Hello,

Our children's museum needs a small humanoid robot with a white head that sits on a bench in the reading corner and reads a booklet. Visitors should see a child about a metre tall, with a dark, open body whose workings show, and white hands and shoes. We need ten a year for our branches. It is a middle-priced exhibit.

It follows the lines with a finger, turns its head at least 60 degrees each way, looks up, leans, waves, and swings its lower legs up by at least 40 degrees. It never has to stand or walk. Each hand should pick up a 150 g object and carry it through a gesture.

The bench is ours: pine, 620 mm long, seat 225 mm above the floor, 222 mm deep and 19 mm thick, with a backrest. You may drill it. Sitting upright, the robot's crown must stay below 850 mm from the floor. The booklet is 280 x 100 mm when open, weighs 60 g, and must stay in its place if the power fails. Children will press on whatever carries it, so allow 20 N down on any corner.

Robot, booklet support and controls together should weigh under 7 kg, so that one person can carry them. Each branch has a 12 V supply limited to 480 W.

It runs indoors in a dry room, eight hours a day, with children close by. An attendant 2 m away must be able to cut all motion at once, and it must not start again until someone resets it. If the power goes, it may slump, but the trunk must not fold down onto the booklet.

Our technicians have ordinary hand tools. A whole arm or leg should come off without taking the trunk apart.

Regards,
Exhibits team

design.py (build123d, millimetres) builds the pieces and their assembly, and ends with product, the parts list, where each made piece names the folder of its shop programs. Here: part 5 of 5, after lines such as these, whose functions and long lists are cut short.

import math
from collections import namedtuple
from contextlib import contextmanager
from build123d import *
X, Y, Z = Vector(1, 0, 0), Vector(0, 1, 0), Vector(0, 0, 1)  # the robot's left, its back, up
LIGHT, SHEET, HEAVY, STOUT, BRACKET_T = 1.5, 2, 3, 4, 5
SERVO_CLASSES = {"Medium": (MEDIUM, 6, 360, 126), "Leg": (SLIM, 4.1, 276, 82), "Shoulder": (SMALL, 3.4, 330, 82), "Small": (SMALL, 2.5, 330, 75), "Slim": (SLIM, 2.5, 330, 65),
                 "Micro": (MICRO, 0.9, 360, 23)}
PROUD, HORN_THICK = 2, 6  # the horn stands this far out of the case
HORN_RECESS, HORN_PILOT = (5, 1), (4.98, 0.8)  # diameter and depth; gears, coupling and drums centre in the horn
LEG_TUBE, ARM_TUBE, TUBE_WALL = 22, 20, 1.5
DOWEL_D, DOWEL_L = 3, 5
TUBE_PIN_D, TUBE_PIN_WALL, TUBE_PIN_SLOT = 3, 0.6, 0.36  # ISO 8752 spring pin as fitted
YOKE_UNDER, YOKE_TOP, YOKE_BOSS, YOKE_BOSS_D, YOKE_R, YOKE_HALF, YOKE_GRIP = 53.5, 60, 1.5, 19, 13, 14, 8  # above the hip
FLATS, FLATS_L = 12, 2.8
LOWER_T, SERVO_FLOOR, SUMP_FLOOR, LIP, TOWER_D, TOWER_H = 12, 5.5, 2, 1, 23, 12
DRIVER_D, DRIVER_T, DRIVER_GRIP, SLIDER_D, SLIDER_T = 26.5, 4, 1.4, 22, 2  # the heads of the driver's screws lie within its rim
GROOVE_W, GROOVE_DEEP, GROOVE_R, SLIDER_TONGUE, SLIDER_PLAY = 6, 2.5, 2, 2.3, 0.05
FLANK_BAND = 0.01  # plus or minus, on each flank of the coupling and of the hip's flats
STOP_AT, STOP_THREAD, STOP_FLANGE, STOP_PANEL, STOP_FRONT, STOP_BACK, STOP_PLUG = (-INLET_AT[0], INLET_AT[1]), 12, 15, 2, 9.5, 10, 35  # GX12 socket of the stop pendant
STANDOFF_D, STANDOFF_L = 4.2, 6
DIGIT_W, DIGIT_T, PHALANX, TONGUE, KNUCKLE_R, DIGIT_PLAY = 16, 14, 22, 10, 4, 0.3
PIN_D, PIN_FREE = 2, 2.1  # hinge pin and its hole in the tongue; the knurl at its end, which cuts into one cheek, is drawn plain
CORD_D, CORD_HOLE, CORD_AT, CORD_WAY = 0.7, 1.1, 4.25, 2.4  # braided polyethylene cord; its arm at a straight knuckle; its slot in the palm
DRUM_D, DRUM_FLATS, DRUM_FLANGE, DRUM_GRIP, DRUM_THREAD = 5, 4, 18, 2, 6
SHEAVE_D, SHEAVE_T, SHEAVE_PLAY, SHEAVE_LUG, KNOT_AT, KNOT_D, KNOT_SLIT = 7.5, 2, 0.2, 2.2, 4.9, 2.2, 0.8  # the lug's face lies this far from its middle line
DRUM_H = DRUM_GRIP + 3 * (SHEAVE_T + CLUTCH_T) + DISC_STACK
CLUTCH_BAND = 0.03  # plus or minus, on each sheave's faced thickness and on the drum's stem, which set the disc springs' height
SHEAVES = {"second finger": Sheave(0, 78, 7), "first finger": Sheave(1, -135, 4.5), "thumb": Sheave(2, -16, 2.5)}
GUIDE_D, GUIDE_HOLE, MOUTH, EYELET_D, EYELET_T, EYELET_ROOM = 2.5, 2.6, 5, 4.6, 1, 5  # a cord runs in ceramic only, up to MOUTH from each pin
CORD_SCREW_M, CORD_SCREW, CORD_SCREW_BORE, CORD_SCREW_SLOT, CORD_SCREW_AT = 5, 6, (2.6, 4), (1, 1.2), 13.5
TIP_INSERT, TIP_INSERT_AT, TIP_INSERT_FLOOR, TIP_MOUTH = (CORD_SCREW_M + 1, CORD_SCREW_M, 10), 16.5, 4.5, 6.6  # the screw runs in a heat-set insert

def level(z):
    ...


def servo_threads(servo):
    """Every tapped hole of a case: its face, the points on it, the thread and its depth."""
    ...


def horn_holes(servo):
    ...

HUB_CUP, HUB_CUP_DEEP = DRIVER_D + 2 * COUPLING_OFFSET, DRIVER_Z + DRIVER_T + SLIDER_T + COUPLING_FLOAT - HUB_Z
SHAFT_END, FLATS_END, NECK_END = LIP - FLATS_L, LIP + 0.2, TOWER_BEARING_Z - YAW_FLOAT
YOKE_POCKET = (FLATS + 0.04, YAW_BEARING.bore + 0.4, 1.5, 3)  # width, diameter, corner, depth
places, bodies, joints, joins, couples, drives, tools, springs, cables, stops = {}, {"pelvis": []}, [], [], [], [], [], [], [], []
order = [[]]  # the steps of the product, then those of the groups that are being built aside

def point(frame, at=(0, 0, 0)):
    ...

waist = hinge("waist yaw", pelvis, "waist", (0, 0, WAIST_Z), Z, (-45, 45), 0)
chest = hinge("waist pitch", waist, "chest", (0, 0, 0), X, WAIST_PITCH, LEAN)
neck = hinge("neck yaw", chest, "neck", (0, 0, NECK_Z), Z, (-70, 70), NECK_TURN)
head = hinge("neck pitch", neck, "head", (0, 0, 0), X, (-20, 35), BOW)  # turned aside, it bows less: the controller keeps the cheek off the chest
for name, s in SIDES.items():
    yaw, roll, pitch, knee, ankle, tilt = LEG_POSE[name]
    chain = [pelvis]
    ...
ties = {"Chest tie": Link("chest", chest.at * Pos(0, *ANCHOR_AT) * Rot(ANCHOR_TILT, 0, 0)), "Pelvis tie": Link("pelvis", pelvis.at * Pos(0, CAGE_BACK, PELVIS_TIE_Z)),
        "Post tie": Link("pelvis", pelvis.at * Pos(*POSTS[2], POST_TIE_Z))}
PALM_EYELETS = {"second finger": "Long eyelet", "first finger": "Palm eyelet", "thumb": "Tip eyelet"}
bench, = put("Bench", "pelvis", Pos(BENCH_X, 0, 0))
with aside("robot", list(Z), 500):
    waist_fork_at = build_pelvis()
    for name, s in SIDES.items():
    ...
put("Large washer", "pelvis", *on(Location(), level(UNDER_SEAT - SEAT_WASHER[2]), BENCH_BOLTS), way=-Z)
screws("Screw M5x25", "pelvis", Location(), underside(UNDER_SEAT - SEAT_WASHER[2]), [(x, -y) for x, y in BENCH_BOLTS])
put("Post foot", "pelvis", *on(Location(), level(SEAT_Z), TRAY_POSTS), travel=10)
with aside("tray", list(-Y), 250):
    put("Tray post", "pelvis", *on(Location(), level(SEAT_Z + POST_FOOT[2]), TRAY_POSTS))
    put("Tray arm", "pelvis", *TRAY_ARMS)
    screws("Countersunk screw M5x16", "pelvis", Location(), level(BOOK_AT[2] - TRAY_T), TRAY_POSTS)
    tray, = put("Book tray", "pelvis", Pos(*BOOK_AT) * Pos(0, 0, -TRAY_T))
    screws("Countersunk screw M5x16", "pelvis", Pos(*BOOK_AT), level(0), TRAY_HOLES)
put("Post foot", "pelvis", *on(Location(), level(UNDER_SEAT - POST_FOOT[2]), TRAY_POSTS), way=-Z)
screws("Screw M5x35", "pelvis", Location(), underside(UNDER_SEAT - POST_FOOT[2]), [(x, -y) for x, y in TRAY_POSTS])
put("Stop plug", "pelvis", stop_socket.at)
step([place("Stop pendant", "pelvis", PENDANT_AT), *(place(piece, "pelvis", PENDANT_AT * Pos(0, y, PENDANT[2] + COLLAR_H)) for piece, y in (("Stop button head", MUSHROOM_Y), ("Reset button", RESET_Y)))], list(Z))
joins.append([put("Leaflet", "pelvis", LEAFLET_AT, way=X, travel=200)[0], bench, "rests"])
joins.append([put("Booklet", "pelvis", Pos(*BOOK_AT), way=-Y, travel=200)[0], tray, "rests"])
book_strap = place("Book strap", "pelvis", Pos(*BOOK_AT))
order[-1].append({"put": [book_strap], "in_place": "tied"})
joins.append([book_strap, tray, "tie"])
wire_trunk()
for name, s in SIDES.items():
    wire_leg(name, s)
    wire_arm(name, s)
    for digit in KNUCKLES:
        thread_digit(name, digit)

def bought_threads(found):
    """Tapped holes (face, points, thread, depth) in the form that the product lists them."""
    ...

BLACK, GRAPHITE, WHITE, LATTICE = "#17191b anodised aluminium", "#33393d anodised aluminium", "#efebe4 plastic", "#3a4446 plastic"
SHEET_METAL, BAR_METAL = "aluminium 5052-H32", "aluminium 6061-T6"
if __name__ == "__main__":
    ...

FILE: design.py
    pieces = {name: {"folder": name.lower().replace(" ", "_"), "material": material, "finish": finish} for material, finish, names in (
        (SHEET_METAL, BLACK, ("Front plate", "Rear plate", "Foot plate", "Short fork", "Shoulder fork", "Elbow fork", "Hip fork", "Knee fork", "Waist fork",
                              "Shoulder cradle", "Wrist cradle", "Hip cradle", "Ankle cradle", "Tray arm", "Post foot", "Bearing retainer", "Hub collar", "Stop lug", "Waist stop")),
        (SHEET_METAL, "aluminium", ("Horn disc",)),
        ("mild steel S235", "#17191b paint", ("Left seat bracket", "Right seat bracket")),
        (BAR_METAL, BLACK, ("Fork clamp", "Fork clamp cap", "Servo clamp", "Servo clamp cap", "Hip yoke", "Waist deck", "Chest base", "Ankle rocker", "Waist hub", "Deck post", "Chest post",
                            "Arm socket", "Ankle socket", "Arm plug", "Tray post", "Lower plate", "Upper plate", "Hip stay", "Drum", "Coupling driver")),
        ("plywood", "#17191b paint", ("Book tray",)),
        (BAR_METAL, GRAPHITE, ("Thigh tube", "Shin tube", "Upper arm tube", "Forearm tube")),
        ("brass C360", "brass", ("Idler cap", "Yaw gear", "Coupling slider", "Cord screw")),
        ("stainless steel 304", "stainless steel", ("Clutch washer",)),
        ("acetal (POM)", "white plastic", ("Cord sheave",)),
        ("steel C45", "steel", ("Yaw shaft",)),
        ("PETG", LATTICE, ("Front lattice", "Rear lattice", "Front pelvis lattice", "Rear pelvis lattice", "Head frame")),
        ("PETG", WHITE, ("Palm", "Phalanx", "Fingertip", "Skull", "Face", "Shoe")),
        ("resin", "#101214 plastic", ("Eye",)),
        ("rubber", "black rubber", ("Sole", "Stop pad")),
        ("rubber", "white rubber", ("Finger pad",)),
        ("spring steel", "steel", ("Left root spring", "Left knuckle spring", "Right root spring", "Right knuckle spring")),
        ("FR4", "green plastic", ("Power board",))) for name in names}
    for size, (kind, stall, _, grams) in SERVO_CLASSES.items():
        unit = f"bus servo {kind.width} x {kind.length} x {kind.thick}, 12 V, {stall} N m, with driver and magnetic encoder"
        pieces[f"{size} servo case"] = {"bought": unit, "finish": "#1c1f21 plastic", "grams": round(0.95 * grams), "threads": bought_threads(servo_threads(kind))}
        pieces[f"{size} servo horn"] = {"bought": unit, "finish": "aluminium", "grams": round(0.05 * grams),
                                        "threads": bought_threads([(level(kind.thick / 2 + PROUD), horn_holes(kind), kind.horn_m, HORN_THICK)])}
    for name, unit in (("Idler", "flanged ball bearing MF106 6 x 10 x 3"), ("Yaw", "thin-section ball bearing 6802 15 x 24 x 5"), ("Tower", "thin-section ball bearing 6800 10 x 19 x 5"),
                       ("Waist", "thin-section ball bearing 6806 30 x 42 x 7")):
        pieces[f"{name} outer ring"] = pieces[f"{name} inner ring"] = {"bought": unit, "finish": "steel", "material": "bearing steel 100Cr6"}
    for name in places:
        for word, standard in (("Screw", "ISO4762"), ("Button screw", "ISO7380"), ("Countersunk screw", "ISO10642"), ("Tapping screw", "TAPPING")):
            if name.startswith(word):
                pieces[name] = {"bought": name.replace(word, standard)}
    for name in ("Screw M2x5", "Screw M2.5x6", "Screw M2.5x8", "Screw M3x16", "Button screw M2.5x6"):
        pieces[name]["finish"] = "zinc steel"
    pendant = "hand-held emergency stop switch, latching, 2 NC, with a reset button, 1 NO, 24 V 3 A"
    ceramic = {"finish": "white ceramic", "material": "ceramic", "grams": 0.15}
    sensor = "inertial sensor module 26 x 26, 3.3 V, with a keyed header"
    grommet = {"material": "rubber", "finish": "black rubber", "flexible": True}
    stop_thread = {"d": STOP_THREAD, "pitch": 1}
    pieces |= {
        "Washer": {"bought": "ISO7089 M2.5"},
        "Clutch cap": {"bought": "large washer DIN 9021 M2.5, 8 x 0.8, zinc steel", "finish": "zinc steel", "material": "mild steel S235"},
        "Disc spring": {"bought": "disc spring DIN 2093 C, 10 x 5.2 x 0.25, 58 N", "material": "spring steel", "finish": "blackened steel", "grams": 0.11, "flexible": True},
        "Spring sleeve": {"bought": "round spacer M2 x 5, bore 2.2, outside 4, nylon", "material": "PA6", "finish": "white plastic", "grams": 0.05},
        "Large washer": {"bought": "large or penny washer ISO7093 M5, 15 x 1, zinc steel", "finish": "zinc steel", "material": "mild steel S235"},
        "Fork grommet": grommet | {"bought": "split rubber grommet for a 12 mm hole, 12 x 8, 2 mm panel"},
        "Tube grommet": grommet | {"bought": "split rubber grommet for a 10 mm hole, 10 x 7, 1.5 mm panel"},
        "Dowel": {"bought": f"ISO2338 {DOWEL_D}x{DOWEL_L}"},
        "Plate dowel": {"bought": f"ISO2338 {DOWEL_D}x{LOWER_T + SHEET}"},
        "Finger pin": {"bought": f"knurled hinge pin {PIN_D} x {DIGIT_W} for plastics, solid, straight knurl at one end", "finish": "stainless steel", "material": "stainless steel 303"},
        **{f"Spring pin {TUBE_PIN_D}x{length}": {"bought": f"slotted spring pin ISO 8752 {TUBE_PIN_D} x {length}, heavy duty, 6.32 kN", "material": "spring steel", "finish": "oiled spring steel",
                                                 "grams": 0.7, "flexible": True} for length in (ARM_TUBE, LEG_TUBE)},
        "Cord guide": ceramic | {"bought": f"alumina thread guide tube {GUIDE_D} x {CORD_HOLE} x {PHALANX - 2 * MOUTH}, polished"},
        **{piece: ceramic | {"bought": f"flanged alumina thread guide {GUIDE_D} x {CORD_HOLE} x {SHEAVES[digit].eyelet + EYELET_T:g}, polished"} for digit, piece in PALM_EYELETS.items()},
        "Tip insert": {"bought": f"INSERT M{CORD_SCREW_M}x{TIP_INSERT[2]}"},
        "Standoff": {"bought": f"STANDOFF M2.5x{STANDOFF_L}"},
        "Servo plug": {"bought": "keyed 3-pole servo plug, 2.5 mm pitch, 5 A, with boot", "finish": "black plastic", "grams": 0.4},
        "Line socket": {"bought": "keyed 3-pole in-line servo socket, 2.5 mm pitch, 5 A", "finish": "black plastic", "grams": 0.6},
        "Twin socket": {"bought": "two-way servo splitter on a Micro-Fit lead, 8 A, keyed 3-pole sockets of 5 A", "finish": "black plastic", "grams": 1.2},
        "Feed plug": {"bought": "MR30 plug, 3 poles, 15 A", "finish": "black plastic", "grams": 1.2},
        "Bus hub": {"bought": "servo bus hub 40 x 22 x 11, 12 V, MR30 feed 15 A, five keyed 3-pole outlets with resettable 5 A fuses", "finish": "black plastic", "grams": 9},
        **{piece: {"bought": "cable tie 2.5 x 100, nylon, 80 N", "material": "pa66", "finish": "black plastic", "grams": 0.3, "flexible": True} for piece in ties},
        "Computer": {"bought": "single-board computer 65 x 30, 5 V 2 W, with two keyed angled headers", "finish": "#1f6b4a plastic", "grams": 12},
        "Inertial sensor": {"bought": sensor, "finish": "#b3242a plastic", "grams": 3},
        "Sensor header": {"bought": sensor, "finish": "white plastic", "grams": 1},
        "Power inlet": {"bought": "XT60 panel plug, 60 A", "finish": "black plastic", "grams": 6},
        "Stop socket": {"bought": "GX aviation connector, 12 mm panel socket, 4 pins, 125 V, 5 A", "finish": "nickel", "grams": 6,
                        "threads": [stop_thread | {"male": True, "from": [0, 0, 0], "to": [0, 0, STOP_FRONT]}]},
        "Stop socket nut": {"bought": "panel nut M12 x 1", "finish": "nickel", "grams": 1, "threads": [stop_thread | {"male": False, "from": [0, 0, 0], "to": [0, 0, 2]}]},
        "Stop plug": {"bought": "GX aviation plug GX12-4, 4 contacts, 5 mm cable, 125 V, 5 A", "finish": "nickel", "grams": 12,
                      "threads": [stop_thread | {"male": False, "from": [0, 0, 4.5], "to": [0, 0, STOP_FRONT]}]},
        "Stop pendant": {"bought": pendant, "finish": "yellow plastic", "grams": 112},
        "Stop button head": {"bought": pendant, "finish": "red plastic", "grams": 14},
        "Reset button": {"bought": pendant, "finish": "blue plastic", "grams": 4},
        "Bench": {"bought": "child's bench 620 long", "finish": "#7a1f1f paint", "material": "pine", "prop": True},
        "Booklet": {"bought": "booklet, open", "finish": "#a9cfe0 plastic", "material": "card", "grams": 60, "prop": True},
        "Book strap": {"bought": "flat braided elastic 5 x 1, 300 long, knotted under the tray", "material": "rubber", "finish": "black rubber", "grams": 1, "flexible": True},
        "Leaflet": {"bought": "leaflet, folded", "finish": "#b4cbdf plastic", "material": "card", "grams": 8, "prop": True},
    }

    both = lambda joint, left, right: {f"left {joint}": left, f"right {joint}": right}
    show = [
        {"move": {"neck yaw": -20, "right elbow": 5, "right arm yaw": -14}, "seconds": 0.7},
        {"move": {"neck yaw": 20, "neck pitch": 5, "waist yaw": 5, "right shoulder pitch": 6, "right arm yaw": 24, "right grip": 30, "left elbow": 6}, "seconds": 1.2},
        {"move": {"waist yaw": 10, "right elbow": 24, "right shoulder roll": 10, "right forearm roll": -105, "right grip": 160, "left elbow": 14, "left grip": -156}, "seconds": 1.1},
        {"move": {"waist yaw": -14, "waist pitch": -8, "neck yaw": -25, "neck pitch": -30, "right arm yaw": 0, "left shoulder pitch": 55, "left shoulder roll": 22, "left elbow": 20,
                  "left arm yaw": 25, "left forearm roll": -170, "left grip": -196, **both("hip pitch", 3, 7), **both("knee", 0, -50), **both("ankle pitch", 0, 18),
                  **both("hip yaw", 0, 9), **both("hip roll", 0, 7), **both("ankle roll", 0, -12)}, "seconds": 1.4},
        {"move": {"left arm yaw": -15, "neck yaw": 15, **both("hip pitch", 7, 3), **both("knee", -55, 0), **both("ankle pitch", 18, 0), **both("hip yaw", -9, 0), **both("hip roll", 8, 0),
                  **both("ankle roll", 14, 0)}, "seconds": 1},
    ]
    show.append({"move": {joint: 0 for beat in show for joint in beat["move"]}, "seconds": 1.4})

    # The widths that pass the yaw torques are gauged, so that they go together by hand and keep their small backlash
    def flanks(width, way, z):
        return [{"at": point(Pos(0, 0, z), way * (side * width / 2)), "place": FLANK_BAND} for side in (1, -1)]

    # So are the heights in the grip's clutch, so that its disc springs neither go slack nor lie flat
    def clutch_height(top, *datums):
        return {"datums": list(datums), "features": [{"at": top, "place": CLUTCH_BAND}]}

    tolerances = {
        "Coupling driver": {"features": flanks(GROOVE_W, Y, DRIVER_T - GROOVE_DEEP / 2)},
        "Coupling slider": {"features": flanks(GROOVE_W - SLIDER_PLAY, Y, -SLIDER_TONGUE / 2) + flanks(GROOVE_W - SLIDER_PLAY, X, SLIDER_T + SLIDER_TONGUE / 2)},
        "Waist hub": {"features": flanks(GROOVE_W, X, HUB_CUP_DEEP + GROOVE_DEEP / 2)},
        "Yaw shaft": {"features": flanks(FLATS, Y, SHAFT_END + FLATS_L / 2)},
        "Hip yoke": {"features": flanks(YOKE_POCKET[0], Y, YOKE_TOP + YOKE_BOSS - YOKE_POCKET[3] / 2)},
        "Cord sheave": clutch_height([-(SHEAVE_D + DRUM_D) / 4, 0, SHEAVE_T], [-(SHEAVE_D + DRUM_D) / 4, 0, 0]),
        "Drum": clutch_height([DRUM_FLATS / 2, 0, DRUM_H], [SHEAVE_D / 2, 0, DRUM_GRIP], [HORN_PILOT[0] / 2, 0, -HORN_PILOT[1] / 2]),
    }

    product = {
        "name": "Seated reading humanoid",
        "yearly": 10,
        "pieces": pieces,
        "bodies": bodies,
        "joins": joins,
        "joints": joints,
        "stops": stops,
        "couples": couples,
        "drives": drives,
        "tools": tools,
        "springs": springs,
        "tolerances": tolerances,
        # Rails
        #   12 V, 40 A: external supply, which limits there > XT60 inlet in the pelvis > two 4 mm2 wires > J1 of the power board.
        #   12 V to the servos: J1 > relays K1 and K2 in series (40 A each) > plug-in blade fuses: each leg and the waist 15 A, each arm 10 A, neck 3 A.
        #   5 V, 2 A: converter U1, ahead of the relays, behind a diode and a store that bridge a dip > six-core ribbon (5 V, ground, transmit, receive, two relay monitors) > computer.
        #   3.3 V: computer > four-core ribbon (3.3 V, ground, I2C) > inertial sensor.
        # Stop: pendant > four-core lead > GX12 socket > ribbon > J2. Each of the button's two closed contacts feeds one relay's coil from the servos' own rail, so pressing it
        # cuts every servo, and they stay off when it is released. Only the reset button pulls the relays in, also after switching on. The computer stays on and reads the
        # voltage behind each relay: it drops its goals at a stop, starts again from the measured pose, and doesn't start if K1 has stayed shut.
        # Each servo holds its own driver and encoder, and has no brake; the board's buffer U2 drives the bus. Every lead has three PTFE cores (12 V, ground, bus) and a plug
        # at each end, and none is spliced. A servo's two sockets are bridged inside it, and no 5 A plug carries more than 4.1 A. Stall currents, with > for one lead:
        #   each leg, 15 A:       board > hub behind the hip (1 mm2, MR30); from the hub, in 0.5 mm2:
        #                         > hip yaw 1.4 A;  > hip roll 4.1 A;  > hip pitch 4.1 A;  > knee 2.3 A;  > in-line socket at the knee > ankle pitch 2.3 A > ankle roll 0.8 A
        #   waist, 12.3 A:        board > hub in the chest (1 mm2, MR30); from the hub, in 0.5 mm2:  > right pitch 4.1 A;  > left pitch 4.1 A;  > yaw 4.1 A
        #   each shoulder, 5.6 A: board > twin socket (0.75 mm2, Micro-Fit); from there  > pitch 2.1 A;  > roll 2.1 A > arm yaw 1.4 A
        #   each forearm, 3 A:    board (0.75 mm2, Micro-Fit) > elbow 1.4 A > forearm roll 0.8 A > grip 0.8 A
        #   neck, 2.8 A:          board (0.34 mm2, XH) > yaw 1.4 A > pitch 1.4 A
        # Each branch bears all of its servos stalled. At rated torque the 29 draw 20.8 A, and 39 A with a whole leg and the waist stalled beside the rest.
        "cables": cables,
        "order": order[0],
        "show": show,
        "stands": False,
        "mounted": ["Left seat bracket-1", "Right seat bracket-1", "Post foot-1", "Post foot-2"],
        "spec": {"grams": 5400, "volts": 12, "watts": 480},
    }
